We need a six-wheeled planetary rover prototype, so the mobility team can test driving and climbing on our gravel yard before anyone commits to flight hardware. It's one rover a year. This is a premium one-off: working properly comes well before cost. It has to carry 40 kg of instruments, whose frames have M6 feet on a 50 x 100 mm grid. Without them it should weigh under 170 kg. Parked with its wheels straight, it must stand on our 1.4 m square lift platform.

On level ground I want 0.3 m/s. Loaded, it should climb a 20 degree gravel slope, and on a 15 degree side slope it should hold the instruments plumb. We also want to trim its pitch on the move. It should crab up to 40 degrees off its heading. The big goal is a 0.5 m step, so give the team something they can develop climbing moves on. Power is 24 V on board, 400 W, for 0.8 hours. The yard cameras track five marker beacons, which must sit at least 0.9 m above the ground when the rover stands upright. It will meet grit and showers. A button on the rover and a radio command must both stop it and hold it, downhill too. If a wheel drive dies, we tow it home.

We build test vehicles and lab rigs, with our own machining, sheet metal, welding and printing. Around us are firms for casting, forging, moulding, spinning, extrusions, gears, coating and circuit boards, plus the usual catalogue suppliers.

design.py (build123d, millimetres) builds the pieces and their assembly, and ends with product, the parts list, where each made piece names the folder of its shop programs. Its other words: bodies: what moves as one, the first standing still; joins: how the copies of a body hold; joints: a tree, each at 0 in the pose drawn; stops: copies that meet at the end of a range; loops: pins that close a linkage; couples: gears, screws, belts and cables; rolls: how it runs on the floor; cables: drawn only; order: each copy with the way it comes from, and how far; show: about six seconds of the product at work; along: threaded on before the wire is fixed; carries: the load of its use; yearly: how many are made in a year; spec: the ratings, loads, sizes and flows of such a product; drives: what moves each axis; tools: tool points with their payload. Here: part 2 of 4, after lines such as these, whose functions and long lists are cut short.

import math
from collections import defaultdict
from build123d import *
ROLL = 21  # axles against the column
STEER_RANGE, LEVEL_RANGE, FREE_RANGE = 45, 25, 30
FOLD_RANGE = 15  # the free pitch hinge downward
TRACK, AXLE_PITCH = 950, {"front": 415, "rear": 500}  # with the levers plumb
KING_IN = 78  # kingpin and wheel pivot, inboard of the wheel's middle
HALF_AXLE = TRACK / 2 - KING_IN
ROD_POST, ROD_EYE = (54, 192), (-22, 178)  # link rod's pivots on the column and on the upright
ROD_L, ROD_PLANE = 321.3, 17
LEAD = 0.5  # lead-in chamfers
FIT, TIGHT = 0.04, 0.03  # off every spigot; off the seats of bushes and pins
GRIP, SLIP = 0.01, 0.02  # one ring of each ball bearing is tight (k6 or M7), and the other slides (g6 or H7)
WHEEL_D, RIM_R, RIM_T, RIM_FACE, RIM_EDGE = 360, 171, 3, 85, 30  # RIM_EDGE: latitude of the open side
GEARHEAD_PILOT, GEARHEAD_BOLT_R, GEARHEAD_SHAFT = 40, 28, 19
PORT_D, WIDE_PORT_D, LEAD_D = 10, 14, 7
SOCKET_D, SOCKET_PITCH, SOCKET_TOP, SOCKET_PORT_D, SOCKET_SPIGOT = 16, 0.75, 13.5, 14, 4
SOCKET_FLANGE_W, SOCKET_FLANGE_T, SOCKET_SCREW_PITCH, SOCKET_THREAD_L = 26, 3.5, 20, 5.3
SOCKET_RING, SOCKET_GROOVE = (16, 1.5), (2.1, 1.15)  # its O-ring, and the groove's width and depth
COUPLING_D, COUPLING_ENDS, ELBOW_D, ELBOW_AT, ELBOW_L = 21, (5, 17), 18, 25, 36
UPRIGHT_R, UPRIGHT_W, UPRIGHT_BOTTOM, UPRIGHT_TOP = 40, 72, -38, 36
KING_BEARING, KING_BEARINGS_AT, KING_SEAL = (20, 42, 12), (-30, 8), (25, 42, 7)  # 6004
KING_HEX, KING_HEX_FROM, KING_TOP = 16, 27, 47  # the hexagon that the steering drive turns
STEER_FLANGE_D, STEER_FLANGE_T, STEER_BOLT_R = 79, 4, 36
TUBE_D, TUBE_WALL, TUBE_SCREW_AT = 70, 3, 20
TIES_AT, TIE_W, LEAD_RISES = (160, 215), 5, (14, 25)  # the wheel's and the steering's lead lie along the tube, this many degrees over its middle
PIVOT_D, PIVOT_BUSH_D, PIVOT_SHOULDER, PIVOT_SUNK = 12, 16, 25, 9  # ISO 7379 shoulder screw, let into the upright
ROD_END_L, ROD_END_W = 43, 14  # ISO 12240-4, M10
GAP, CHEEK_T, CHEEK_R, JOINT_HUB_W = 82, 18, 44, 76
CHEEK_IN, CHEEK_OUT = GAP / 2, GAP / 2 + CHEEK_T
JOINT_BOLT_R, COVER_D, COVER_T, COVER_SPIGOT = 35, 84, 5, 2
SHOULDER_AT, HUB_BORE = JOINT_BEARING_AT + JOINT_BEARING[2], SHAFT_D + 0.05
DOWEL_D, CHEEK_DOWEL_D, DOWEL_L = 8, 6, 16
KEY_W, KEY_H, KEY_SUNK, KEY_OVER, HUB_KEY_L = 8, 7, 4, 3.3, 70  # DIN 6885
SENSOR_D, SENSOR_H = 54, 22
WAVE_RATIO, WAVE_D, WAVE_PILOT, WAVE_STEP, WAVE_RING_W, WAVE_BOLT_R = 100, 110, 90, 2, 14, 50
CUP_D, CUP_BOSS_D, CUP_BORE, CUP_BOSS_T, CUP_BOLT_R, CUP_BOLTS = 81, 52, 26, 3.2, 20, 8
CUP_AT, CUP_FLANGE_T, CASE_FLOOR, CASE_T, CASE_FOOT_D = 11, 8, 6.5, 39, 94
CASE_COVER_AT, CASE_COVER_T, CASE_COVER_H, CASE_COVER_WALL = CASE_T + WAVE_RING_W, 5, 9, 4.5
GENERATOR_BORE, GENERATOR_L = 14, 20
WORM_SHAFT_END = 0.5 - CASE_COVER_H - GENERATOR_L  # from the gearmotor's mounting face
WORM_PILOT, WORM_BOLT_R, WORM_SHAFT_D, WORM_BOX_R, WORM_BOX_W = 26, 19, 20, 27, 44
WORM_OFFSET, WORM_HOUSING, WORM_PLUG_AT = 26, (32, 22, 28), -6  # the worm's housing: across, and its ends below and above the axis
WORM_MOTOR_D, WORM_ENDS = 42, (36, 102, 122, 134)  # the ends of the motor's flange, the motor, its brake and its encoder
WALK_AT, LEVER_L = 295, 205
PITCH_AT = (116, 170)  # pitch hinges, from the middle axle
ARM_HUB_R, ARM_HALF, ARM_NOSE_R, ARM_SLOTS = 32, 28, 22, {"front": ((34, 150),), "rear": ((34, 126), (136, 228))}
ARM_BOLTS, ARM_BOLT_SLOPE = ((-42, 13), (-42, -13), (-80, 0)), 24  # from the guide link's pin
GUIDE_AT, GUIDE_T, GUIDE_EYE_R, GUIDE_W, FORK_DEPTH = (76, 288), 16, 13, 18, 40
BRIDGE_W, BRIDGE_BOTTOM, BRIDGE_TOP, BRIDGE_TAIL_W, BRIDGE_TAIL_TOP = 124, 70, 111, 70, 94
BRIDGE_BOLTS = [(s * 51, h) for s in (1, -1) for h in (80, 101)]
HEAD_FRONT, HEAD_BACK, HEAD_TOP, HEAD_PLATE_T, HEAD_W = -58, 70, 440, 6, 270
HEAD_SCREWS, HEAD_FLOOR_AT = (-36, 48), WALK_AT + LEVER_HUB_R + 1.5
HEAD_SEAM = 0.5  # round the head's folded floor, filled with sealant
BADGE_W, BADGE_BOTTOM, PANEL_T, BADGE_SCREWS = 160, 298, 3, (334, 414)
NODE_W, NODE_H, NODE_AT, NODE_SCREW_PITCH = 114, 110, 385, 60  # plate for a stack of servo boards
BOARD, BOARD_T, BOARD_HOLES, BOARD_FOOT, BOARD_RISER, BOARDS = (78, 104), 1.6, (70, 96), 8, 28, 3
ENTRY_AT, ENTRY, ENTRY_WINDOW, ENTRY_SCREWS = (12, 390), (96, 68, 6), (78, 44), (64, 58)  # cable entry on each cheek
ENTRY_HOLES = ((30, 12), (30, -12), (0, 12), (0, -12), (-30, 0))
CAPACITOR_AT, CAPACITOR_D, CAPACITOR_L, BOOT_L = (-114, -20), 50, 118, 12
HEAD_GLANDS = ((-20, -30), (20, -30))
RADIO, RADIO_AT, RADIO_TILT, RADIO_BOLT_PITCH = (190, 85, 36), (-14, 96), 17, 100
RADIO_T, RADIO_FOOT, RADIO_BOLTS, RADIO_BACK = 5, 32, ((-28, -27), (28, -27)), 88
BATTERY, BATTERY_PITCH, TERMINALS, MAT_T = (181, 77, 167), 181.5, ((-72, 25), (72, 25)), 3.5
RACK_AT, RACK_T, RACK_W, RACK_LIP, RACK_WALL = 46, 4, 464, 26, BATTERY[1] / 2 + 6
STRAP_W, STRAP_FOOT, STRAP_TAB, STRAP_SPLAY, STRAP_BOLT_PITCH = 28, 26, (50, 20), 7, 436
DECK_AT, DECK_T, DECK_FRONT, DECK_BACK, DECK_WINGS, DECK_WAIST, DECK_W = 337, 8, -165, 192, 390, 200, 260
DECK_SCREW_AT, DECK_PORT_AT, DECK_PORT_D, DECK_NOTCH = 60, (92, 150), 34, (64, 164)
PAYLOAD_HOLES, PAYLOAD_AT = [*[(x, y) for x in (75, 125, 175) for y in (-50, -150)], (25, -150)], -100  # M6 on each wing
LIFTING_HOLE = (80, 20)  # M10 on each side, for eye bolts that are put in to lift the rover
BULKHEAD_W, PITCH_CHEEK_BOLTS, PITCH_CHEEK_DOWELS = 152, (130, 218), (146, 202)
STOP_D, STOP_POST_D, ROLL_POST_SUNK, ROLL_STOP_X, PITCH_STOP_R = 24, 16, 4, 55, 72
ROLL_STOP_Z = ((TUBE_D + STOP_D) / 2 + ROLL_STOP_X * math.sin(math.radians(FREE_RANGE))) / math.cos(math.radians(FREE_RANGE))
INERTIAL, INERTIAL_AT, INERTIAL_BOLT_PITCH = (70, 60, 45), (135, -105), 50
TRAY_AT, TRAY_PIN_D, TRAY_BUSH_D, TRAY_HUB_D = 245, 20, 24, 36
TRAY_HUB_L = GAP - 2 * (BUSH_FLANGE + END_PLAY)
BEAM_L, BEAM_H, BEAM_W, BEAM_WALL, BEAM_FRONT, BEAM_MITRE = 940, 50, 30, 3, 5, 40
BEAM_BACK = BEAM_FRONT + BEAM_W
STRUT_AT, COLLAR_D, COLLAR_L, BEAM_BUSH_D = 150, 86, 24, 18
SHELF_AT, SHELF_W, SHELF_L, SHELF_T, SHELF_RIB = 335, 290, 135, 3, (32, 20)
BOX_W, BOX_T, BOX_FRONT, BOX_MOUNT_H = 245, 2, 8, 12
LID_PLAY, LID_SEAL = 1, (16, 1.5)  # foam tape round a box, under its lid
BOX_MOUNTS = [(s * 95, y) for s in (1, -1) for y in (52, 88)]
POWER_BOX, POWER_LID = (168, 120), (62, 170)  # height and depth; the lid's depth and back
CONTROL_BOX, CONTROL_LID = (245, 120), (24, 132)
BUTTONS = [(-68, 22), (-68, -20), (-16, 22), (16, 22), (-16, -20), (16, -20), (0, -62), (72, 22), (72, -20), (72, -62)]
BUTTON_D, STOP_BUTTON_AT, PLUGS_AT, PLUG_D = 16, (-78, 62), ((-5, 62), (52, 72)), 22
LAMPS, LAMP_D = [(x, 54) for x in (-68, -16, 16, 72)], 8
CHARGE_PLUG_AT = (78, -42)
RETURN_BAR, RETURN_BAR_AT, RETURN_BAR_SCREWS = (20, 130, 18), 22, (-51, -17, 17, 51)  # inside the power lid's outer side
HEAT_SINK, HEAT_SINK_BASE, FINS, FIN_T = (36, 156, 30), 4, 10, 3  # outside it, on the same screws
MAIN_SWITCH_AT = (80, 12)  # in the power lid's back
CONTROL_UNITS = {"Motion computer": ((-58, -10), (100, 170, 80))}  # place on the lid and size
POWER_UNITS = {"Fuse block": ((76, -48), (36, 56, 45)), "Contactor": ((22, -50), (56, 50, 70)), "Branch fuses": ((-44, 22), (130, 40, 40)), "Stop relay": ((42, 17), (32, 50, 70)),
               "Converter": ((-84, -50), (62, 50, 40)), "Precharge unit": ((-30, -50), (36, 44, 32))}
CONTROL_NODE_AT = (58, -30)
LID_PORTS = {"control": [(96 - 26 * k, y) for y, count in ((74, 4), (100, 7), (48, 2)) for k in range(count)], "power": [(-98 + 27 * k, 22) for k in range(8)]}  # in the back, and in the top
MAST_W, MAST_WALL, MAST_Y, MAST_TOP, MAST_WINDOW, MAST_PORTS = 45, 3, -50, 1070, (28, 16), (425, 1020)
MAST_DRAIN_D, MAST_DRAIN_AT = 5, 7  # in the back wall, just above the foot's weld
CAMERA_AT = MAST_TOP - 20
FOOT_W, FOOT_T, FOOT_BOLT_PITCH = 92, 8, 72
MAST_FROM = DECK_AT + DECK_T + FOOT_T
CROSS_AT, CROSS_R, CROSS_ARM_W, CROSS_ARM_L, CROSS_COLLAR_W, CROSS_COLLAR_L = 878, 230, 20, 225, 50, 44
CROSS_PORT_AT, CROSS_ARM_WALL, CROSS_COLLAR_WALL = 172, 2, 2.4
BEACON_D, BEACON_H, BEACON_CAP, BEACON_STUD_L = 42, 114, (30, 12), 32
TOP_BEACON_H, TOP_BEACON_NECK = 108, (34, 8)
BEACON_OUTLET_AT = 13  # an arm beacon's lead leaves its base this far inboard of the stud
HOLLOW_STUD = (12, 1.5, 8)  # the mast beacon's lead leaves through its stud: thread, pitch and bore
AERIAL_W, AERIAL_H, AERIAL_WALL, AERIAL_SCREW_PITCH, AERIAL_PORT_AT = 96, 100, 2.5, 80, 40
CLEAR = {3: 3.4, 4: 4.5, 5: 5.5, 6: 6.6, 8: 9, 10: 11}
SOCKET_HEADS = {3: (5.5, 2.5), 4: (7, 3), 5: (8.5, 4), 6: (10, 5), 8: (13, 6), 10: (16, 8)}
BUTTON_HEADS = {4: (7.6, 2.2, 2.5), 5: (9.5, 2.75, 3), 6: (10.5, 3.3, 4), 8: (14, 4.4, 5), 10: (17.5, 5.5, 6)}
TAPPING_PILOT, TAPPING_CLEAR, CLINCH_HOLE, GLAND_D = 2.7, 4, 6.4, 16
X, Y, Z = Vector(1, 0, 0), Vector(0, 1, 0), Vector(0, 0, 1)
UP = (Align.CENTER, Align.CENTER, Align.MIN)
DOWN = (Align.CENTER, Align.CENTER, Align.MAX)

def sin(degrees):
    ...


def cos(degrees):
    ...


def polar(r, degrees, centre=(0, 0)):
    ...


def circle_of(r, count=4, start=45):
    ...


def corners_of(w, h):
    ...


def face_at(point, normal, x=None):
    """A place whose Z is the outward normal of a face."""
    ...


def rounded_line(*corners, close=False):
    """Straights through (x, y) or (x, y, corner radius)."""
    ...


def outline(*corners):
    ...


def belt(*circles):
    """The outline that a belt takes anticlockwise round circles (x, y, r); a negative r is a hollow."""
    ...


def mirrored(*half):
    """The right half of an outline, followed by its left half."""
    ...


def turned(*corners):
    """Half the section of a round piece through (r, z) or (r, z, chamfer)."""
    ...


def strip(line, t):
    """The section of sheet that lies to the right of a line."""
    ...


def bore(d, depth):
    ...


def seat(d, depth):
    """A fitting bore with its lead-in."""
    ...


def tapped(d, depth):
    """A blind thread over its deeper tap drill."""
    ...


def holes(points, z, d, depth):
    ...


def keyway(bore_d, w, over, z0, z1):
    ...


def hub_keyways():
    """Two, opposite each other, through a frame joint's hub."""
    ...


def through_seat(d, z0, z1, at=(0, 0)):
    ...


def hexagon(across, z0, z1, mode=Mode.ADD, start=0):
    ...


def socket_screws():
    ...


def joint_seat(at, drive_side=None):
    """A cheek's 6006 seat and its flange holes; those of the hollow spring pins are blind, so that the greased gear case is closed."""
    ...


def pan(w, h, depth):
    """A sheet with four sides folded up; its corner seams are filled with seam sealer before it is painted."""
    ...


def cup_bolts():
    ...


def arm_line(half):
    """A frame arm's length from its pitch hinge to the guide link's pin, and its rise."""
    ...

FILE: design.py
def make_frame_arm(half):
    """The backbone of the front or rear half-frame, from its pitch hinge to its head."""
    length, rise = arm_line(half)
    shoulder, skew = (length - 45, 0, ARM_HALF), rise - ARM_BOLT_SLOPE
    bolts = [polar(y, 90 + skew, polar(x, skew, (length, 0))) for x, y in ARM_BOLTS]
    with BuildPart() as arm:
        with BuildSketch():
            add(belt((0, 0, ARM_HUB_R), (20, -ARM_HALF - 14, -14), shoulder, (length, 0, ARM_NOSE_R), shoulder, (20, ARM_HALF + 14, -14)))
            for start, end in ARM_SLOTS[half]:
                with Locations(((start + end) / 2, 0)):
                    SlotOverall(end - start, 2 * ARM_HALF - 16, mode=Mode.SUBTRACT)
        extrude(amount=CHEEK_IN, both=True)
        for s in (1, -1):
            with Locations(face_at((0, 0, s * CHEEK_IN), Z * s)):
                bore(190, CHEEK_IN - JOINT_HUB_W / 2)
            with Locations(*[face_at((x, y, s * CHEEK_IN), Z * s) for x, y in bolts]):
                tapped(8, 15)
        with BuildSketch(Plane.XZ):
            with Locations((length, 0)):
                SlotOverall(2 * FORK_DEPTH, GUIDE_T + 0.6)
        extrude(amount=ARM_HALF + 1, both=True, mode=Mode.SUBTRACT)
        through_seat(HUB_BORE, -JOINT_HUB_W / 2, JOINT_HUB_W / 2)
        hub_keyways()
        holes([(length, 0)], CHEEK_IN, PIVOT_D - TIGHT, GAP)
    return arm.part


def arm_bolts():
    """The frame arm's bolts, as the head's cheeks see them."""
    return [polar(y, 270 - ARM_BOLT_SLOPE, polar(x, 180 - ARM_BOLT_SLOPE, GUIDE_AT)) for x, y in ARM_BOLTS]


def make_head_cheek():
    _, upper, last = arm_bolts()
    with BuildPart() as cheek:
        with BuildSketch():
            add(belt((0, WALK_AT, CHEEK_R), (*last, 16), (*upper, 15), (HEAD_BACK + 14, HEAD_FLOOR_AT, -14), (HEAD_BACK - 2, HEAD_TOP - 2, 2),
                     (HEAD_FRONT + 2, HEAD_TOP - 2, 2), (HEAD_FRONT + 12, WALK_AT + 22, 12)))
        extrude(amount=CHEEK_T)
        joint_seat((0, WALK_AT), drive_side=Z)
        holes([GUIDE_AT], CHEEK_T, PIVOT_D + TIGHT, CHEEK_T)  # the guide link's pin dowels it to the arm
        holes(arm_bolts(), CHEEK_T, CLEAR[8], CHEEK_T)
        with BuildSketch():
            with Locations(ENTRY_AT):
                RectangleRounded(*ENTRY_WINDOW, 12)
        extrude(amount=CHEEK_T, mode=Mode.SUBTRACT)
        with Locations(ENTRY_AT):
            holes(corners_of(*ENTRY_SCREWS), CHEEK_T, 4, CHEEK_T)
        with Locations(*[face_at((y, HEAD_TOP, CHEEK_T / 2), Y) for y in HEAD_SCREWS]):
            tapped(5, 12)
        with Locations(*[face_at((HEAD_FRONT, z, CHEEK_T / 2), -X) for z in BADGE_SCREWS], *[face_at((HEAD_BACK, NODE_AT + s * NODE_SCREW_PITCH / 2, CHEEK_T / 2), X) for s in (1, -1)]):
            tapped(4, 9)
    return cheek.part


def head_screws():
    return [(s * (CHEEK_IN + CHEEK_T / 2), y) for s in (1, -1) for y in HEAD_SCREWS]


def make_head_plate(half):
    """The roof of a head. Only the rear one is tapped for the radio's bracket, whose screws close the holes."""
    front = HEAD_FRONT - PANEL_T
    with BuildPart() as plate:
        with BuildSketch():
            add(outline(*mirrored((BADGE_W / 2 + 10, front, 8), (HEAD_W / 2, front + 14, 14), (HEAD_W / 2, 30, 20), (HEAD_W / 2 - 22, RADIO_BACK + 4, 14))))
        extrude(amount=HEAD_PLATE_T)
        holes(head_screws(), HEAD_PLATE_T, CLEAR[5], HEAD_PLATE_T)
        holes([CAPACITOR_AT], HEAD_PLATE_T, CLEAR[8], HEAD_PLATE_T)
        holes(HEAD_GLANDS, HEAD_PLATE_T, GLAND_D, HEAD_PLATE_T)
        if half == "rear":
            holes([(x, RADIO_BACK + y) for x, y in RADIO_BOLTS], HEAD_PLATE_T, 5, HEAD_PLATE_T)
    return plate.part


def badge_screws():
    return [(s * (CHEEK_IN + CHEEK_T / 2), z) for s in (1, -1) for z in BADGE_SCREWS]


def make_badge_plate():
    with BuildPart() as plate:
        extrude(outline(*mirrored((BADGE_W / 2, BADGE_BOTTOM, 4), (BADGE_W / 2, HEAD_TOP, 2))), PANEL_T)
        holes(badge_screws(), PANEL_T, CLEAR[4], PANEL_T)
    return plate.part


def node_screws():
    return corners_of(GAP + CHEEK_T, NODE_SCREW_PITCH)


def make_node_plate():
    """It carries the control box's stack of servo boards."""
    with BuildPart() as plate:
        with BuildSketch():
            RectangleRounded(NODE_W, NODE_H, 4)
        extrude(amount=PANEL_T)
        holes(node_screws(), PANEL_T, CLEAR[4], PANEL_T)
        holes(corners_of(*BOARD_HOLES), PANEL_T, 3, PANEL_T)
    return plate.part


def make_head_back():
    """It carries a stack of servo boards and closes the head's back and floor; like the head's other plates it is bedded in non-setting sealant."""
    t, floor = PANEL_T, HEAD_FLOOR_AT + PANEL_T - NODE_AT
    with BuildPart() as back:
        extrude(Plane.YZ * strip(rounded_line((floor, t + HEAD_BACK - HEAD_FRONT - HEAD_SEAM), (floor, t, t), (0, t)), t), CHEEK_IN - HEAD_SEAM, both=True)
        extrude(outline(*mirrored((NODE_W / 2, floor + 2 * t, 4), (NODE_W / 2, HEAD_TOP - NODE_AT))), t)
        holes(node_screws(), t, CLEAR[4], t)
        holes(corners_of(*BOARD_HOLES), t, 3, t)
    return back.part


def make_servo_board():
    """Two brushless motor channels on the CAN bus."""
    with BuildPart() as board:
        Box(*BOARD, BOARD_T, align=UP)
        holes(corners_of(*BOARD_HOLES), BOARD_T, 3.2, BOARD_T)
    return board.part


def radio_bolts():
    return [polar(s * RADIO_BOLT_PITCH / 2, RADIO_TILT, RADIO_AT) for s in (1, -1)]


def make_radio_bracket():
    t, (right, left) = RADIO_T, radio_bolts()
    with BuildPart() as bracket:
        extrude(Plane.YZ * strip(rounded_line((-t - RADIO_FOOT, t), (-t, t, 1.5 * t), (-t, 5 * t)), t), 44, both=True)
        extrude(Plane.XZ * outline((44, 5 * t), (44, 38, 10), (right[0] + 14, right[1] + 14, 6), (left[0] - 16, left[1] + 5, 6), (left[0] - 10, left[1] - 18, 6), (-44, 34, 6), (-44, 5 * t)), t)
        holes(RADIO_BOLTS, t, CLEAR[5], t)
        with Locations(*[face_at((x, 0, z), Y) for x, z in radio_bolts()]):
            bore(CLEAR[4], t)
    return bracket.part


def strap_bolts():
    return mirrored((STRAP_BOLT_PITCH / 2, 0))


def make_battery_rack():
    """A channel for both batteries, which the screws of the rear carrier's outer cheek hold by its back wall."""
    t, lip, top = RACK_T, -BATTERY[1] / 2 - 1, BRIDGE_TOP + 4 - RACK_AT
    with BuildPart() as rack:
        extrude(Plane.YZ * strip(rounded_line((lip, RACK_LIP), (lip, t, t), (RACK_WALL, t, t), (RACK_WALL, top)), t), RACK_W / 2, both=True)
        extrude(Plane.XZ * outline(*mirrored((RACK_W / 2, -1), (RACK_W / 2, RACK_LIP), (BRIDGE_W / 2 + 8, top))), RACK_W, both=True, mode=Mode.INTERSECT)
        holes(strap_bolts(), t, CLEAR[5], t)
        with Locations(*[face_at((x, RACK_WALL, z - RACK_AT), -Y) for x, z in BRIDGE_BOLTS]):
            bore(CLEAR[8], t)
    return rack.part


def make_battery_strap():
    """It presses both batteries on their mat, and its tabs keep them from tipping."""
    t, side, top = BOX_T, (BATTERY_PITCH + BATTERY[0]) / 2 + 0.5, BATTERY[2] + MAT_T
    heel, end, low = side + top * sin(STRAP_SPLAY) / cos(STRAP_SPLAY), BATTERY[1] / 2 + 0.5, top - STRAP_TAB[1]
    with BuildPart() as strap:
        line = rounded_line(*mirrored((heel + STRAP_FOOT, 0), (heel, 0, 2 * t), (side, top, t)))
        extrude(Plane.XZ * strip(line, t), STRAP_W / 2, both=True)
        for s in (1, -1):
            extrude(Plane.YZ.offset(s * BATTERY_PITCH / 2) * strip(rounded_line((end, low), (end, top, t), (-end, top, t), (-end, low)), t), STRAP_TAB[0] / 2, both=True)
        holes(strap_bolts(), t, CLEAR[5], t)
    return strap.part


# ---------------------------------------------------------------- middle column

def on_pitch_cheeks(heights):
    return [(s * (CHEEK_IN + CHEEK_T / 2), z) for s in (1, -1) for z in heights]


def make_bulkhead():
    side = BULKHEAD_W / 2
    with BuildPart() as bulkhead:
        with BuildSketch():
            add(belt(*mirrored((0, 0, CHEEK_R), (side - 20, ROLL_STOP_Z + 4, 20), (side - 3, DECK_AT - 3, 3))))
            with Locations((0, 142)):
                RectangleRounded(64, 140, 16, mode=Mode.SUBTRACT)
            with Locations((0, 294)):
                RectangleRounded(96, 44, 16, mode=Mode.SUBTRACT)
        extrude(amount=CHEEK_T)
        joint_seat((0, 0))
        through_seat(TRAY_PIN_D - TIGHT, 0, CHEEK_T, (0, TRAY_AT))
        holes([*on_pitch_cheeks(PITCH_CHEEK_BOLTS), *mirrored((ROLL_STOP_X, ROLL_STOP_Z))], CHEEK_T, CLEAR[8], CHEEK_T)
        holes(on_pitch_cheeks(PITCH_CHEEK_DOWELS), CHEEK_T, CHEEK_DOWEL_D - TIGHT, CHEEK_T)
        with Locations(*[(x, z, CHEEK_T) for x, z in mirrored((ROLL_STOP_X, ROLL_STOP_Z))]):
            seat(STOP_POST_D + SLIP, ROLL_POST_SUNK)
        holes(mirrored(ROD_POST), CHEEK_T, 10, CHEEK_T)
        with Locations(*[face_at((s * DECK_SCREW_AT, DECK_AT, CHEEK_T / 2), Y) for s in (1, -1)]):
            tapped(6, 14)
    return bulkhead.part


def pitch_stops():
    """Where the stop posts meet the rear frame arm: outward from the middle axle, and up."""
    rise, beside = arm_line("rear")[1], math.degrees(math.asin((ARM_HALF + STOP_D / 2) / PITCH_STOP_R))
    return [polar(PITCH_STOP_R, angle, PITCH_AT) for angle in (rise + FREE_RANGE + beside, rise - FOLD_RANGE - beside)]


def make_pitch_cheek():
    upper, lower = pitch_stops()
    with BuildPart() as cheek:
        extrude(belt((CHEEK_OUT + 2, PITCH_CHEEK_BOLTS[0] - 16, 2), (*lower, 12), (*upper, 12), (CHEEK_OUT + 2, PITCH_CHEEK_BOLTS[1] + 11, 2)), CHEEK_T)
        joint_seat(PITCH_AT, drive_side=-Z)
        holes(pitch_stops(), CHEEK_T, CLEAR[8], CHEEK_T)
        with Locations(*[face_at((CHEEK_OUT, z, CHEEK_T / 2), -X) for z in PITCH_CHEEK_BOLTS]):
            tapped(8, 15)
        with Locations(*[face_at((CHEEK_OUT, z, CHEEK_T / 2), -X) for z in PITCH_CHEEK_DOWELS]):
            bore(CHEEK_DOWEL_D + SLIP, DOWEL_L / 2 + 1)
    return cheek.part


def deck_screws():
    return corners_of(2 * DECK_SCREW_AT, GAP + CHEEK_T)


def inertial_screws():
    return [(INERTIAL_AT[0] + s * INERTIAL_BOLT_PITCH / 2, INERTIAL_AT[1]) for s in (1, -1)]


def make_deck():
    """Its waist lets the tray's beam swing by, and its notch the rear half press into its buffer."""
    wing, waist, rear = DECK_WINGS / 2, DECK_WAIST / 2, DECK_W / 2
    with BuildPart() as deck:
        with BuildSketch():
            add(outline(*mirrored((wing, DECK_FRONT, 10), (wing, -24, 10), (waist, -12, 8), (waist, BEAM_BACK + 45, 8), (rear, BEAM_BACK + 55, 8), (rear, DECK_BACK, 20),
                                  (DECK_NOTCH[0], DECK_BACK, 8), (*DECK_NOTCH, 8))))
        extrude(amount=DECK_T)
        holes(deck_screws(), DECK_T, CLEAR[6], DECK_T)
        holes([(x, y + MAST_Y) for x, y in corners_of(FOOT_BOLT_PITCH, FOOT_BOLT_PITCH)], DECK_T, 6, DECK_T)
        holes(mirrored(*PAYLOAD_HOLES), DECK_T, 6, DECK_T)
        holes(mirrored(LIFTING_HOLE), DECK_T, 10, DECK_T)
        holes(inertial_screws(), DECK_T, CLEAR[4], DECK_T)
        holes(mirrored(DECK_PORT_AT), DECK_T, DECK_PORT_D, DECK_T)
    return deck.part


# ---------------------------------------------------------------- tray and boxes

def make_tray_beam():
    slope = BEAM_H / 2 * math.tan(math.radians(BEAM_MITRE))
    with BuildPart() as beam:
        with BuildSketch(Plane.YZ):
            Rectangle(BEAM_W, BEAM_H)
            Rectangle(BEAM_W - 2 * BEAM_WALL, BEAM_H - 2 * BEAM_WALL, mode=Mode.SUBTRACT)
        extrude(amount=BEAM_L, both=True)
        extrude(Plane.XZ * outline(*mirrored((BEAM_L / 2 - 2 * slope, -BEAM_H), (BEAM_L / 2 + 2 * slope, BEAM_H))), BEAM_W, both=True, mode=Mode.INTERSECT)
        with Locations(face_at((0, BEAM_W / 2, 0), Y)):
            bore(TRAY_HUB_D, BEAM_W)
            with GridLocations(2 * STRUT_AT, 1, 2, 1):
                bore(BEAM_BUSH_D, BEAM_W)
    return beam.part


def make_tray_hub():
    half, seat_r, r = TRAY_HUB_L / 2, (TRAY_BUSH_D - TIGHT) / 2, TRAY_HUB_D / 2 - FIT
    with BuildPart() as hub:
        revolve(turned((seat_r, -half, LEAD), (r, -half, LEAD), (r, half, LEAD), (seat_r, half, LEAD)), Axis.Z)
    return hub.part


def make_beam_bush():
    """It keeps a strut's bolt from crushing the beam."""
    r = BEAM_BUSH_D / 2 - FIT
    with BuildPart() as bush:
        revolve(turned((5.1, 0), (r, 0, LEAD), (r, BEAM_W + 2, LEAD), (5.1, BEAM_W + 2)), Axis.Z)
    return bush.part


def make_shelf():
    """Welded on the beam, it carries a box, and ends short of the rear wheel's path."""
    t, half = SHELF_T, SHELF_W / 2
    with BuildPart() as shelf:
        section = strip(rounded_line((half - t, -SHELF_RIB[0]), (half - t, -t, t), (t - half, -t, t), (t - half, -SHELF_RIB[0])), t)
        extrude(Plane.XZ.offset(-BEAM_BACK) * section, SHELF_L - BEAM_BACK, dir=Y)
        extrude(Plane.YZ * outline((BEAM_BACK, 1), (BEAM_BACK, -SHELF_RIB[0]), (SHELF_L, -SHELF_RIB[1]), (SHELF_L, 1)), SHELF_W, both=True, mode=Mode.INTERSECT)
        with Locations((0, BEAM_FRONT, 0)):
            Box(SHELF_W - 8 * t, BEAM_W, t, align=(Align.CENTER, Align.MIN, Align.MAX))
        holes(BOX_MOUNTS, 0, CLEAR[5], t)
    return shelf.part


def lid_screws(box, lid):
    """Heights on a box's side, and how far behind its front they lie."""
    return [(s * (box[0] / 2 - 18), (lid[1] - lid[0] + BOX_FRONT + box[1]) / 2 - BOX_FRONT) for s in (1, -1)]


def box_body(box, lid):
    """A box lies with its front on z = 0 and its top toward -Y."""
    pan(BOX_W, *box)
    with Locations(*[face_at((x, box[0] / 2, y - BOX_FRONT), Y) for x, y in BOX_MOUNTS]):
        bore(CLINCH_HOLE, BOX_T)
    with Locations(*[face_at((s * BOX_W / 2, y, z), X * s) for s in (1, -1) for y, z in lid_screws(box, lid)]):
        bore(TAPPING_PILOT, BOX_T)


def unit_screws(units):
    return [(x + s * (size[0] / 2 - 8), y) for (x, y), size in units.values() for s in (1, -1)]


def lid_body(box, lid, units):
    """A lid lies with its back on z = 0 and its top toward +Y."""
    over = 2 * (BOX_T + LID_PLAY)
    pan(BOX_W + over, box[0] + over, lid[0])
    with Locations(*[face_at((s * (BOX_W + over) / 2, y, lid[1] - BOX_FRONT - z), X * s) for s in (1, -1) for y, z in lid_screws(box, lid)]):
        bore(TAPPING_CLEAR, BOX_T)
    holes(unit_screws(units), BOX_T, CLEAR[4], BOX_T)


def lid_ports(name):
    """The places of a lid's glands, on its outside."""
    top = POWER_BOX[0] / 2 + BOX_T + LID_PLAY
    return [face_at((x, y, 0), -Z) if name == "control" else face_at((x, top, y), Y) for x, y in LID_PORTS[name]]


def make_control_box():
    with BuildPart() as box:
        box_body(CONTROL_BOX, CONTROL_LID)
        holes([(x, -z) for x, z in BUTTONS], BOX_T, BUTTON_D + 0.2, BOX_T)
        holes([(x, -z) for x, z in LAMPS], BOX_T, LAMP_D + 0.2, BOX_T)
        with Locations(*[face_at((x, -CONTROL_BOX[0] / 2, y - BOX_FRONT), -Y) for x, y in (STOP_BUTTON_AT, *PLUGS_AT)]):
            bore(PLUG_D + 0.3, BOX_T)
    return box.part


def control_node_screws():
    return [(CONTROL_NODE_AT[0] + x, CONTROL_NODE_AT[1] + y) for x, y in node_screws()]


def make_control_lid():
    with BuildPart() as lid:
        lid_body(CONTROL_BOX, CONTROL_LID, CONTROL_UNITS)
        with Locations(*lid_ports("control")):
            bore(GLAND_D + 0.2, BOX_T)
        holes(control_node_screws(), BOX_T, CLEAR[4], BOX_T)
    return lid.part


def make_power_box():
    with BuildPart() as box:
        box_body(POWER_BOX, POWER_LID)
        with Locations(face_at((BOX_W / 2, -CHARGE_PLUG_AT[1], CHARGE_PLUG_AT[0] - BOX_FRONT), X)):
            bore(PLUG_D + 0.3, BOX_T)
    return box.part


def return_bar_face():
    """On the outside of the power lid."""
    return face_at((BOX_W / 2 + LID_PLAY + BOX_T, 0, RETURN_BAR_AT), X, -Z)


def make_power_lid():
    with BuildPart() as lid:
        lid_body(POWER_BOX, POWER_LID, POWER_UNITS)
        holes([MAIN_SWITCH_AT], BOX_T, PLUG_D + 0.3, BOX_T)
        with Locations(return_bar_face()):
            holes([(0, y) for y in RETURN_BAR_SCREWS], 0, CLEAR[4], BOX_T)
        with Locations(*lid_ports("power")):
            bore(GLAND_D + 0.2, BOX_T)
    return lid.part


# ---------------------------------------------------------------- mast

def square_tube(w, wall, length):
    Box(w, w, length, align=UP)
    Box(w - 2 * wall, w - 2 * wall, length, align=UP, mode=Mode.SUBTRACT)


def make_mast():
    length = MAST_TOP - MAST_FROM
    with BuildPart() as mast:
        square_tube(MAST_W, MAST_WALL, length)
        with BuildSketch(Plane.XZ.offset(MAST_W / 2)):
            with Locations((0, CAMERA_AT - MAST_FROM)):
                RectangleRounded(*MAST_WINDOW, 3.5)
        extrude(amount=-MAST_WALL, mode=Mode.SUBTRACT)
        with Locations(*[face_at((0, MAST_W / 2, z - MAST_FROM), Y) for z in MAST_PORTS]):
            bore(WIDE_PORT_D, MAST_WALL)  # cable ports
        with Locations(face_at((0, MAST_W / 2, CAMERA_AT - MAST_FROM), Y)):
            bore(CLEAR[4], MAST_WALL)  # the camera's screw
        with Locations(face_at((0, MAST_W / 2, MAST_DRAIN_AT), Y)):
            bore(MAST_DRAIN_D, MAST_WALL)  # it lets out the rain that comes in along the leads
    return mast.part


def make_mast_foot():
    with BuildPart() as foot:
        with BuildSketch():
            RectangleRounded(FOOT_W, FOOT_W, 10)
        extrude(amount=FOOT_T)
        holes(corners_of(FOOT_BOLT_PITCH, FOOT_BOLT_PITCH), FOOT_T, CLEAR[6], FOOT_T)
    return foot.part


def make_mast_cap():
    with BuildPart() as cap:
        with BuildSketch():
            RectangleRounded(MAST_W, MAST_W, 2)
        extrude(amount=FOOT_T)
        holes([(0, 0)], FOOT_T, HOLLOW_STUD[0], FOOT_T)
    return cap.part


def make_cross_collar():
    with BuildPart() as collar:
        square_tube(CROSS_COLLAR_W, CROSS_COLLAR_WALL, CROSS_COLLAR_L)
    return collar.part


def make_cross_arm():
    """A beacon's lead comes in beside its stud, runs along inside and drops from the port."""
    root = CROSS_COLLAR_W / 2
    with BuildPart() as arm:
        square_tube(CROSS_ARM_W, CROSS_ARM_WALL, CROSS_ARM_L)
        with Locations(face_at((CROSS_ARM_W / 2, 0, CROSS_R - root), X)):
            bore(CLEAR[8], CROSS_ARM_W)
        with Locations(face_at((CROSS_ARM_W / 2, 0, CROSS_R - BEACON_OUTLET_AT - root), X)):
            bore(PORT_D, CROSS_ARM_WALL)
        with Locations(face_at((-CROSS_ARM_W / 2, 0, CROSS_PORT_AT - root), -X)):
            bore(WIDE_PORT_D, CROSS_ARM_WALL)
    return arm.part


def make_aerial_base():
    with BuildPart() as base:
        with BuildSketch():
            RectangleRounded(AERIAL_W, AERIAL_W, 6)
        extrude(amount=PANEL_T)
        holes([(0, 0)], PANEL_T, CLEAR[8], PANEL_T)
        holes(corners_of(AERIAL_SCREW_PITCH, AERIAL_SCREW_PITCH), PANEL_T, TAPPING_CLEAR, PANEL_T)
        holes(mirrored((28, 0)), PANEL_T, CLEAR[4], PANEL_T)
        holes([(0, AERIAL_PORT_AT)], PANEL_T, PORT_D, PANEL_T)  # cable port
    return base.part


def make_aerial_cover():
    with BuildPart() as cover:
        with BuildSketch():
            RectangleRounded(AERIAL_W, AERIAL_W, 6)
        extrude(amount=AERIAL_H)
        chamfer(cover.edges().group_by(Axis.Z)[-1], 1.5)
        with BuildSketch():
            RectangleRounded(AERIAL_W - 2 * AERIAL_WALL, AERIAL_W - 2 * AERIAL_WALL, 4)
            with GridLocations(AERIAL_SCREW_PITCH + 4, AERIAL_SCREW_PITCH + 4, 2, 2):
                RectangleRounded(14, 14, 4, mode=Mode.SUBTRACT)
        extrude(amount=AERIAL_H - AERIAL_WALL, mode=Mode.SUBTRACT)
        holes(corners_of(AERIAL_SCREW_PITCH, AERIAL_SCREW_PITCH), 12, 2.8, 12)
    return cover.part


# ---------------------------------------------------------------- bought parts

def round_part(*corners):
    with BuildPart() as part:
        revolve(turned(*corners), Axis.Z)
    return part.part


def make_ring(inside, outside, z0, z1):
    return round_part((inside / 2, z0), (outside / 2, z0), (outside / 2, z1), (inside / 2, z1))


def raceway(d, outside, width, play, balls):
    land, near = d / 2 + 0.16 * (outside - d) + play, 0.3 * width - play / 5
    ridge = [(land, near), (land + balls, near), (land + balls, width - near), (land, width - near)]
    return [(land, 0), *(ridge if balls else []), (land, width)]


def make_inner_ring(d, outside, width, balls=0):
    return round_part((d / 2, width), (d / 2, 0), *raceway(d, outside, width, 0, balls))


def make_outer_ring(d, outside, width, balls=0):
    return round_part((outside / 2, width, 0.3), (outside / 2, 0, 0.3), *raceway(d, outside, width, 0.25, balls))


def make_seal(d, outside, width):
    r, case = d / 2, outside / 2
    return round_part((r + 1, 0), (case, 0), (case, width), (case - 1.5, width), (case - 1.5, 1.5), (r + 2.5, 1.5), (r + 2.5, width - 1), (r + 1, width - 1), (r, width - 3))


def shank(d, length):
    end = min(0.12 * d, 0.6)
    return [(0, -length), (d / 2, -length, end), (d / 2, 0)]

def make_screw(d, length):
    head, key = SOCKET_HEADS[d]
    with BuildPart() as screw:
        revolve(turned(*shank(d, length), (head / 2, 0), (head / 2, d, d / 10), (0, d)), Axis.Z)
        hexagon(key, 0.45 * d, d, Mode.SUBTRACT)
    return screw.part


def make_button_screw(d, length):
    head, height, key = BUTTON_HEADS[d]
    with BuildPart() as screw:
        revolve(turned(*shank(d, length), (head / 2, 0), (head / 2, 0.15 * height), (0.45 * head, 0.45 * height), (0.34 * head, 0.8 * height), (0.2 * head, height), (0, height)), Axis.Z)
        hexagon(key, 0.4 * height, height, Mode.SUBTRACT)
    return screw.part


def make_tapping_screw(length):
    with BuildPart() as screw:
        revolve(turned((0, -length), (0.35, -length), (1.75, 2.8 - length), (1.75, 0), (3.3, 0), (3.3, 1.7), (2.25, 2.9), (0, 2.9)), Axis.Z)
        with Locations((0, 0, 2.9)):
            Box(3.4, 0.8, 1.4, align=DOWN, mode=Mode.SUBTRACT)
            Box(0.8, 3.4, 1.4, align=DOWN, mode=Mode.SUBTRACT)
    return screw.part


def make_nut(d, across, height, over_insert=0):
    with BuildPart() as nut:
        hexagon(across, 0, height)
        if over_insert:
            with Locations((0, 0, height)):
                Cone(0.47 * across, 0.4 * across, over_insert - height, align=UP)
        holes([(0, 0)], height + over_insert, d, height + over_insert)
    return nut.part


def make_pivot_screw():
    with BuildPart() as screw:
        revolve(turned((0, -PIVOT_SHOULDER - 16), (5, -PIVOT_SHOULDER - 16, 0.6), (5, -PIVOT_SHOULDER), (PIVOT_D / 2 - 0.02, -PIVOT_SHOULDER), (PIVOT_D / 2 - 0.02, 0), (9, 0), (9, 8, 0.8), (0, 8)), Axis.Z)
        hexagon(6, 3.5, 8, Mode.SUBTRACT)
    return screw.part


def make_bush(d, outside, length, flange=0):
    """Its flange lies on z = 0, and the rest toward -z. The bore is reamed 0.04 over its pin after pressing."""
    collar = [(outside / 2, 0), (outside / 2 + flange, 0), (outside / 2 + flange, flange), (d / 2 + 0.02, flange)] if flange else [(outside / 2, 0), (d / 2 + 0.02, 0)]
    return round_part((d / 2 + 0.02, -length), (outside / 2, -length, 0.4), *collar)


def make_grommet(hole, length):
    """The hole squeezes its wall by 12 per cent."""
    inside, r = hole / 2 - 1.5, hole / 2 + 0.2
    return round_part((inside, -length), (r, -length, LEAD), (r, 0), (r + 2, 0), (r + 2, 1.5, LEAD), (inside, 1.5))


def make_cable_tie():
    """It goes round an axle tube and its two leads."""
    r, leads = TUBE_D / 2, [polar((TUBE_D + LEAD_D) / 2, rise) for rise in LEAD_RISES]
    with BuildPart() as tie:
        with BuildSketch():
            add(belt((0, 0, r + 1.2), *[(*at, LEAD_D / 2 + 1.2) for at in leads]))
            with Locations((-r - 1, 0)):
                Rectangle(5, 8, align=(Align.MAX, Align.CENTER))
            add(belt((0, 0, r), *[(*at, LEAD_D / 2) for at in leads]), mode=Mode.SUBTRACT)
        extrude(amount=TIE_W / 2, both=True)
    return tie.part


def make_battery_mat():
    """The strap squeezes it from 5 to MAT_T."""
    with BuildPart() as mat:
        Box(BATTERY_PITCH + BATTERY[0] - 4, BATTERY[1] - 7, 5, align=UP)
    return mat.part


def make_lid_seal(box, lid):
    """The lid squeezes it to LID_PLAY, and its screws go through it."""
    (width, t), screws = LID_SEAL, lid_screws(box, lid)
    with BuildPart() as seal:
        with BuildSketch(Plane.XY.offset(screws[0][1])):
            RectangleRounded(BOX_W + 2 * t, box[0] + 2 * t, t)
            Rectangle(BOX_W, box[0], mode=Mode.SUBTRACT)
        extrude(amount=width / 2, both=True)
        with Locations(*[face_at((s * (BOX_W / 2 + t), y, z), X * s) for s in (1, -1) for y, z in screws]):
            bore(3.5, t)
    return seal.part


def make_dowel(d, length):
    return round_part((0, 0), (d / 2, 0, 0.6), (d / 2, length, 0.6), (0, length))


def make_spring_pin(d, length):
    r = d / 2 + 0.02
    return round_part((d / 4, 0), (r, 0, 0.1 * d), (r, length, 0.1 * d), (d / 4, length))


def make_key(length):
    with BuildPart() as key:
        with BuildSketch():
            SlotOverall(length, KEY_W)
        extrude(amount=KEY_H)
    return key.part


def make_locknut():
    with BuildPart() as nut:
        revolve(turned((10, 0), (13, 0), (16, 1.5), (16, 6), (10, 6)), Axis.Z)
        with PolarLocations(16, 4):
            Box(4, 4, 12, mode=Mode.SUBTRACT)
    return nut.part


def make_rod_end():
    """Its shank points along X."""
    with BuildPart() as eye:
        Cylinder(14, 10.5)
        revolve(Rot(0, 90, 0) * turned((0, 11), (5, 11), (7.5, 20), (7.5, 35), (8.5, 37), (8.5, ROD_END_L), (5, ROD_END_L), (5, ROD_END_L - 21), (0, ROD_END_L - 21)), Axis.X)
        Sphere(9.55, mode=Mode.SUBTRACT)
    return eye.part


def make_rod_ball():
    with BuildPart() as ball:
        Sphere(9.5)
        Box(20, 20, ROD_END_W, mode=Mode.INTERSECT)
        Cylinder(5.02, 20, mode=Mode.SUBTRACT)
    return ball.part


def make_can(d, z0, z1):
    return round_part((0, z0), (d / 2, z0), (d / 2, z1, 1), (0, z1))


def make_wheel_gearhead():
    """Actuators and gearmotors lie with their mounting face on z = 0."""
    r = GEARHEAD_SHAFT / 2 + 2.55
    with BuildPart() as gearhead:
        revolve(turned((0, -45), (36, -45), (36, 0, 1), (GEARHEAD_PILOT / 2 - 0.02, 0), (GEARHEAD_PILOT / 2 - 0.02, 3), (r, 3), (r, -20), (0, -20)), Axis.Z)
        holes(circle_of(GEARHEAD_BOLT_R), 0, 5, 10)
    return gearhead.part


def make_wheel_output():
    r = GEARHEAD_SHAFT / 2
    with BuildPart() as output:
        revolve(turned((0, -19.9), (r + 2.5, -19.9), (r + 2.5, 4), (r - FIT / 2, 4), (r - FIT / 2, 20, LEAD), (0, 20)), Axis.Z)
        with Locations((0, 0, 4)):
            Box(r + 2.5, 6 - FIT, 15, align=(Align.MIN, Align.CENTER, Align.MIN))  # its key
    return output.part


def make_steering_gearhead():
    pilot = KING_BEARING[1] / 2 - 0.02
    with BuildPart() as gearhead:
        revolve(turned((13.05, -2), (pilot, -2, LEAD), (pilot, 0), (STEER_FLANGE_D / 2, 0), (STEER_FLANGE_D / 2, STEER_FLANGE_T), (30, STEER_FLANGE_T), (30, 32, 1), (0, 32), (0, 16),
                       (20.05, 16), (20.05, 9.9), (13.05, 9.9)), Axis.Z)
        holes(circle_of(STEER_BOLT_R), STEER_FLANGE_T, CLEAR[4], STEER_FLANGE_T)
    return gearhead.part


def make_steering_output():
    start = KING_HEX_FROM + 1 - UPRIGHT_TOP
    with BuildPart() as output:
        revolve(turned((0, start), (13, start, LEAD), (13, 10), (20, 10), (20, 15.9), (0, 15.9)), Axis.Z)
        hexagon(KING_HEX, start, KING_TOP + 1 - UPRIGHT_TOP, Mode.SUBTRACT, 30)
    return output.part


def make_drive_socket():
    """Its flange lies on z = 0, with the O-ring in a groove."""
    r, spigot_r, groove_r, (wide, deep) = SOCKET_D / 2, SOCKET_PORT_D / 2 - 0.1, sum(SOCKET_RING) / 2, SOCKET_GROOVE
    with BuildPart() as socket:
        with BuildSketch():
            RectangleRounded(SOCKET_FLANGE_W, SOCKET_FLANGE_W, 3)
        extrude(amount=SOCKET_FLANGE_T)
        revolve(turned((0, -SOCKET_SPIGOT), (spigot_r, -SOCKET_SPIGOT, LEAD), (spigot_r, 0), (r, 0), (r, SOCKET_TOP, LEAD), (0, SOCKET_TOP)), Axis.Z)
        revolve(turned(*[(groove_r + s * wide / 2, z) for s, z in ((-1, 0), (1, 0), (1, deep), (-1, deep))]), Axis.Z, mode=Mode.SUBTRACT)
        holes(socket_screws(), SOCKET_FLANGE_T, CLEAR[3], SOCKET_FLANGE_T)
    return socket.part


def make_o_ring(inside, cord):
    with BuildPart() as ring:
        Torus((inside + cord) / 2, cord / 2)
    return ring.part


def make_drive_plug():
    """Its coupling ring screws on the socket, and its lead leaves along X; the insert can be set in eight positions."""
    r, ring_r, body_r, (low, high) = SOCKET_D / 2, COUPLING_D / 2, ELBOW_D / 2, COUPLING_ENDS
    with BuildPart() as plug:
        revolve(turned((r, low), (ring_r, low, LEAD), (ring_r, high, LEAD), (body_r, high), (body_r, ELBOW_AT + body_r, 4), (0, ELBOW_AT + body_r), (0, SOCKET_TOP), (r, SOCKET_TOP)), Axis.Z)
        revolve(Pos(0, 0, ELBOW_AT) * Rot(0, 90, 0) * turned((0, 6), (6, 6), (6, 10), (7.5, 12), (7.5, 20), (body_r, 20), (body_r, ELBOW_L, 3), (0, ELBOW_L)), Axis((0, 0, ELBOW_AT), X))
    return plug.part


def make_circular_spline():
    inside, pilot_r, low, high = CUP_D / 2 + 0.1, (WAVE_PILOT - FIT) / 2, CASE_T, CASE_COVER_AT
    with BuildPart() as ring:
        revolve(turned((inside, low - WAVE_STEP), (pilot_r, low - WAVE_STEP, LEAD), (pilot_r, low), (WAVE_D / 2, low, LEAD), (WAVE_D / 2, high, LEAD),
                       (pilot_r, high), (pilot_r, high + WAVE_STEP, LEAD), (inside, high + WAVE_STEP)), Axis.Z)
        holes(circle_of(WAVE_BOLT_R, 12, 0), high, CLEAR[5], WAVE_RING_W)
    return ring.part


def make_flexspline():
    r, top, wall = CUP_D / 2, CUP_AT + CUP_BOSS_T, 0.6
    with BuildPart() as cup:
        revolve(turned((CUP_BORE / 2, CUP_AT), (CUP_BOSS_D / 2, CUP_AT), (CUP_BOSS_D / 2, top - wall), (r, top - wall), (r, CASE_COVER_AT),
                       (r - wall, CASE_COVER_AT), (r - wall, top), (CUP_BORE / 2, top)), Axis.Z)
        holes(cup_bolts(), top, CLEAR[8], CUP_BOSS_T)
    return cup.part


def make_wave_generator():
    r, bore_r, top = CUP_D / 2 - 0.65, GENERATOR_BORE / 2, CASE_COVER_AT
    with BuildPart() as generator:
        revolve(turned((bore_r, top - GENERATOR_L), (13, top - GENERATOR_L), (13, top - 13), (r, top - 13, 1), (r, top - 1), (13, top - 1), (13, top), (bore_r, top, LEAD)), Axis.Z)
        keyway(GENERATOR_BORE, 5, 2.3, top - GENERATOR_L, top)  # DIN 6885
    return generator.part


def along_worm():
    """From a worm gearmotor's mounting face to its motor's axis, with Z toward the motor."""
    return face_at((-WORM_OFFSET, 0, WORM_BOX_W / 2), Y)


def worm_plug_face():
    return face_at((-WORM_OFFSET - WORM_HOUSING[0] / 2, WORM_PLUG_AT, WORM_BOX_W / 2), -X)


def make_worm_gearhead():
    across, below, above = WORM_HOUSING
    with BuildPart() as gearhead:
        with BuildSketch():
            Circle(WORM_BOX_R)
            with Locations((-WORM_OFFSET, (above - below) / 2)):
                RectangleRounded(across, above + below, 6)
        extrude(amount=WORM_BOX_W)
        with Locations(along_worm() * Pos(0, 0, above)):
            Cylinder(WORM_BOX_W / 2 - 0.5, WORM_ENDS[0] - above, align=UP)
        Cylinder((WORM_PILOT - FIT) / 2, 3, align=DOWN)
        with Locations(face_at((0, 0, -3), -Z)):
            bore(WORM_SHAFT_D + 0.1, WORM_BOX_W)
        holes(circle_of(WORM_BOLT_R), 9, 5, 9)
        with Locations(worm_plug_face()):
            bore(12, 7)
    return gearhead.part


def make_worm_output():
    r, shoulder, end = (GENERATOR_BORE - FIT) / 2, -CASE_COVER_H, WORM_SHAFT_END
    with BuildPart() as output:
        revolve(turned((0, end + 14), (2.5, end + 14), (2.5, end), (r, end, LEAD), (r, shoulder), (WORM_SHAFT_D / 2, shoulder), (WORM_SHAFT_D / 2, WORM_BOX_W - 3.1), (0, WORM_BOX_W - 3.1)), Axis.Z)
        with Locations((r - 3, 0, shoulder - 2)):
            Box(5, 5 - FIT, 16, align=(Align.MIN, Align.CENTER, Align.MAX))  # its key
    return output.part


def make_potentiometer():
    return round_part((3.05, -COVER_T), (5, -COVER_T), (5, 0), (SENSOR_D / 2, 0), (SENSOR_D / 2, SENSOR_H, 3), (0, SENSOR_H), (0, 12), (3.05, 12))


def make_standoff(length, stud):
    with BuildPart() as standoff:
        hexagon(5.5, 0, length)
        Cylinder(1.5, stud, align=DOWN)
        holes([(0, 0)], length, 3, 6.5)
    return standoff.part


def make_gland():
    with BuildPart() as gland:
        revolve(turned((5, -8), (8, -8), (8, 0), (7.6, 0), (7.6, 5.5), (10.6, 5.5), (10.6, 19), (7.6, 25), (5, 25)), Axis.Z)
        hexagon(19, 0, 3.5)
        holes([(0, 0)], 3.5, 10, 3.5)
    return gland.part


def make_capacitor():
    """It hangs by its stud, with its two terminals below."""
    with BuildPart() as capacitor:
        revolve(turned((0, -CAPACITOR_L), (CAPACITOR_D / 2, -CAPACITOR_L, 2), (CAPACITOR_D / 2, 0, 2), (4, 0), (4, 16), (0, 16)), Axis.Z)
        with Locations(*[(0, s * 11, -CAPACITOR_L) for s in (1, -1)]):
            Cylinder(4, 4, align=DOWN)
    return capacitor.part


def make_terminal_boot():
    """It is stretched by 5 per cent over the capacitor's end, and covers both terminals."""
    r, end = CAPACITOR_D / 2, -CAPACITOR_L - BOOT_L
    return round_part((2.5, end), (r + 2, end, 4), (r + 2, 10 - CAPACITOR_L), (0.95 * r, 10 - CAPACITOR_L), (0.95 * r, end + 2, 3), (2.5, end + 2))


def make_cable_entry():
    """A split frame, which closes round leads that have their plugs on; each of its grommets suits its lead."""
    w, h, t = ENTRY
    with BuildPart() as entry:
        with BuildSketch():
            RectangleRounded(w, h, 6)
        extrude(amount=t)
        holes(ENTRY_HOLES, t, LEAD_D, t)
        holes(corners_of(*ENTRY_SCREWS), t, CLEAR[4], t)
    return entry.part


def make_return_bar():
    with BuildPart() as bar:
        Box(*RETURN_BAR, align=DOWN)
        holes([(0, y) for y in RETURN_BAR_SCREWS], 0, 4, 9)
    return bar.part


def make_heat_sink():
    w, length, height = HEAT_SINK
    with BuildPart() as sink:
        Box(w, length, HEAT_SINK_BASE, align=UP)
        with GridLocations(1, (length - FIN_T) / (FINS - 1), 1, FINS):
            Box(w, FIN_T, height, align=UP)
        holes([(0, y) for y in RETURN_BAR_SCREWS], HEAT_SINK_BASE, CLEAR[4], HEAT_SINK_BASE)
    return sink.part


def make_camera():
    """It fills the mast's window and stands against the back wall."""
    length = MAST_W - MAST_WALL
    with BuildPart() as camera:
        with BuildSketch():
            RectangleRounded(MAST_WINDOW[0] - 0.4, MAST_WINDOW[1] - 0.4, 3.5)
        extrude(amount=length)
        holes([(0, 0)], length, 11, 1.5)
        holes([(0, 0)], 9, 4, 9)
    return camera.part


def make_unit(w, h, depth, bolt_pitch, fins=0):
    """A cased unit with two M4 holes in its base."""
    with BuildPart() as unit:
        with BuildSketch():
            RectangleRounded(w, h, 4)
        extrude(amount=depth)
        if fins:
            with Locations((0, 0, depth)), GridLocations((w - 12) / fins, 1, fins, 1):
                Box((w - 12) / fins / 2, h, 5, align=DOWN, mode=Mode.SUBTRACT)
        with Locations(*[face_at((s * bolt_pitch / 2, 0, 0), -Z) for s in (1, -1)]):
            bore(4, 9)
    return unit.part


def make_lid_unit(name, fins=0):
    size = {**CONTROL_UNITS, **POWER_UNITS}[name][1]
    return make_unit(*size, size[0] - 16, fins)


def make_battery():
    with BuildPart() as battery:
        Box(*BATTERY, align=UP)
        chamfer(battery.edges().group_by(Axis.Z)[-1], 2)
        with Locations(*[(*at, BATTERY[2]) for at in TERMINALS]):
            Cylinder(6, 4, align=UP)
    return battery.part


def make_terminal_cover(height):
    """It grips a battery's post; the lead comes in from either side."""
    with BuildPart() as cover:
        revolve(turned((5.8, 0), (10, 0), (10, height, 2), (0, height), (0, 12), (8, 12), (8, 3), (5.8, 3)), Axis.Z)
        with Locations(face_at((10, 0, 7.5), X)):
            bore(LEAD_D + 1, 20)
    return cover.part


def make_panel_part(d, *head):
    """A threaded barrel for a panel, under the section of its head."""
    return round_part((0, -26), (d / 2 - 1, -26), (d / 2 - 1, -12), (d / 2, -12), (d / 2, 0), *head)


def beacon_tiers(low, high):
    """The outside of three lenses, with a seam between each two."""
    r, seams = BEACON_D / 2, []
    for z in (low + k * (high - low) / 3 for k in (1, 2)):
        seams += [(r, z - 2), (r - 2, z - 2), (r - 2, z + 2), (r, z + 2)]
    return [(r, low, 1.5), *seams, (r, high, 3)]


def make_beacon():
    """The outlet of its lead stands in the arm's wall, and clocks it."""
    top = BEACON_H - BEACON_CAP[1]
    with BuildPart() as beacon:
        revolve(turned(*shank(8, BEACON_STUD_L), *beacon_tiers(0, top), (0, top)), Axis.Z)
        with Locations((-BEACON_OUTLET_AT, 0, 0)):
            Cylinder(PORT_D / 2 - 0.2, CROSS_ARM_WALL, align=DOWN)
    return beacon.part


def make_beacon_top():
    with BuildPart() as cap:
        with Locations((0, 0, BEACON_H)):
            Cylinder(BEACON_CAP[0] / 2, BEACON_CAP[1], align=DOWN)
        fillet(cap.edges().group_by(Axis.Z)[-1], 6)
    return cap.part


def make_mast_beacon():
    """It stands on a neck at each end."""
    (stud, _, passage), (neck_d, neck) = HOLLOW_STUD, TOP_BEACON_NECK
    with BuildPart() as beacon:
        revolve(turned((passage / 2, -FOOT_T, 1), (stud / 2, -FOOT_T, LEAD), (stud / 2, 0), (neck_d / 2, 0), (neck_d / 2, neck), *beacon_tiers(neck, TOP_BEACON_H - neck),
                       (neck_d / 2, TOP_BEACON_H - neck), (neck_d / 2, TOP_BEACON_H), (0, TOP_BEACON_H), (0, neck), (passage / 2, neck)), Axis.Z)
        holes([(0, 0)], TOP_BEACON_H, 8, 16)
    return beacon.part


def make_aerial():
    with BuildPart() as aerial:
        revolve(turned((9, 0), (34, 0), (34, 26), (20, 44), (0, 44), (0, 7), (9, 7)), Axis.Z)
        holes(mirrored((28, 0)), 9, 4, 9)
    return aerial.part


def make_grease_plug():
    with BuildPart() as plug:
        revolve(turned((0, -6), (6, -6), (6, 0), (16, 0), (16, 14, 4), (0, 14)), Axis.Z)
        hexagon(10, 8, 14, Mode.SUBTRACT)
    return plug.part


def make_clinch_nut():
    return round_part((2.5, -0.9), (CLINCH_HOLE / 2, -0.9), (CLINCH_HOLE / 2, 0), (4.35, 0), (4.35, 2), (2.5, 2))


def make_set_screw():
    with BuildPart() as screw:
        revolve(turned(*shank(6, 8), (0, 0)), Axis.Z)
        hexagon(3, -3, 0, Mode.SUBTRACT)
    return screw.part


# ---------------------------------------------------------------- the pose

def solve(miss, low, high):
    for _ in range(50):
        middle = (low + high) / 2
        low, high = (middle, high) if miss(middle) * miss(low) > 0 else (low, middle)
    return low


def spot(frame, *point):
    return (frame * Pos(*point)).position


def way(frame, direction):
    return spot(frame, direction) - frame.position


def upright_on(axle, side, camber):
    """The frame of an upright: X outboard, Z up the kingpin."""
    return axle * Pos(side * HALF_AXLE, 0, 0) * Rot(0, -camber, 0) * Rot(0, 0, 90 - 90 * side)


def camber_at(roll, side):
    """How far a link rod leans its wheel against the axle."""
    post = Vector(side * ROD_POST[0], 0, ROD_POST[1])
    return solve(lambda camber: (spot(upright_on(Rot(0, roll, 0), side, camber), ROD_EYE[0], 0, ROD_EYE[1]) - post).length - ROD_L, 0.8 * roll, 1.6 * roll)


def wheel_height(lean, side):
    return spot(upright_on(Rot(0, ROLL - lean, 0), side, camber_at(ROLL, side)), KING_IN, 0, 0).Z


def carrier_in(head, walk):
    return head * Pos(0, -LEVER_L * sin(walk), LEVER_L * (1 - cos(walk)))


def head_in(column, half, pitch):
    """The frame of a half-frame: its origin at the end axle with the lever plumb, Y toward the middle."""
    return column * Pos(0, -PITCH_AT[0], PITCH_AT[1]) * Rot(pitch, 0, 0) * Pos(0, PITCH_AT[0] - AXLE_PITCH[half], -PITCH_AT[1])


def pitch_at(half, walk):
    return round(solve(lambda pitch: carrier_in(head_in(Location(), half, pitch), walk).position.Z, -20, 20), 6)


CAMBER_LEFT, CAMBER_RIGHT = camber_at(ROLL, 1), camber_at(ROLL, -1)
LEAN = ROLL - math.degrees(math.atan(KING_IN * (sin(CAMBER_LEFT) + sin(CAMBER_RIGHT)) / (2 * HALF_AXLE + KING_IN * (cos(CAMBER_LEFT) + cos(CAMBER_RIGHT)))))
COLUMN = Pos(0, 0, WHEEL_D / 2 - wheel_height(LEAN, 1)) * Rot(0, -LEAN, 0)
ABOUT = Rot(0, 0, 180)
TRAY = COLUMN * Pos(0, 0, TRAY_AT) * Rot(0, ROLL, 0)


# ---------------------------------------------------------------- assembly

PLACES, BODIES, FRAMES = defaultdict(list), defaultdict(list, frame=[]), {"frame": COLUMN, "tray": TRAY}
JOINS, JOINTS, LOOPS, STOPS, COUPLES, DRIVES, TYRES = [], [], [], [], [], [], []


def copy(piece, body, place):
    PLACES[piece].append(place)
    BODIES[body].append(name := f"{piece}-{len(PLACES[piece])}")
    return name


class Bench:
    """The steps that build one group."""

    def __init__(self, name):
        self.name, self.steps = name, []

    def put(self, names, come=None, travel=120, **more):
        self.steps.append({"put": names, **({"from": come, "travel": travel} if come else {}), **more})
        return names[0]

    def fit(self, piece, body, place, come=Z, travel=120):
        """One copy, which comes from a direction of its own frame."""
        return self.put([copy(piece, body, place)], way(place, come) if come and self.steps else None, travel)

    def fit_all(self, piece, body, places, come=Z, travel=60):
        names = [copy(piece, body, place) for place in places]
        self.put(names, way(places[0], come), travel)
        return names

    def screws(self, piece, body, face, points, z, travel=70):
        return self.fit_all(piece, body, [face * Pos(x, y, z) for x, y in points], Z, travel)

    def bearing(self, kind, place, come, shaft_body, seat_body):
        rings = [copy(f"{kind} inner ring", shaft_body, place), copy(f"{kind} outer ring", seat_body, place)]
        self.put(rings, way(place, come), 130)
        return rings

    def unit(self, place, come, fixed_body, fixed, moving_body, moving, moving_place):
        """A gearmotor or sensor; its case and its output are returned."""
        names = [*[copy(piece, fixed_body, place) for piece in fixed], copy(moving, moving_body, moving_place)]
        self.put(names, way(place, come), 130)
        return [names[0], names[-1]]

    def take(self, other, come=None, travel=300, **more):
        self.steps.append({"group": other.name, "steps": other.steps})
        self.put(["@" + other.name], come, travel, **more)


def join(kind, *names):
    JOINS.extend([names[0], other, kind] for other in names[1:])


def hinge(name, on, moves, frame, axis, span=None, **more):
    # Of the hinges without a span only wheels and wave generators turn all round; the others go as far as their links take them
    JOINTS.append({"name": name, "type": "hinge", "on": on, "moves": moves, "at": frame.position, "axis": way(frame, axis), **({"range": [round(a, 2) for a in span]} if span else {}), **more})


def drive(joint, by, rated, peak, speed):
    DRIVES.append({"joint": joint, "by": by, "rated": rated, "peak": peak, "speed": speed, "brake": True})


def fit_connector(bench, name, body, seat_face, heading):
    """A drive's leads hang out of its port and are crimped into the socket there; the socket goes on without turning, and its four screws clock the plug."""
    FRAMES[f"{name} plug"] = place = Plane(origin=seat_face.position, z_dir=way(seat_face, Z), x_dir=heading).location
    bench.fit("Socket O-ring", body, seat_face * Pos(0, 0, SOCKET_GROOVE[1] / 2), Z, 30)
    bench.fit("Drive socket", body, seat_face, Z, 40)
    bench.screws("Screw M3x8", body, seat_face, socket_screws(), SOCKET_FLANGE_T, 30)
    bench.fit("Drive plug", body, place, Z, 40)
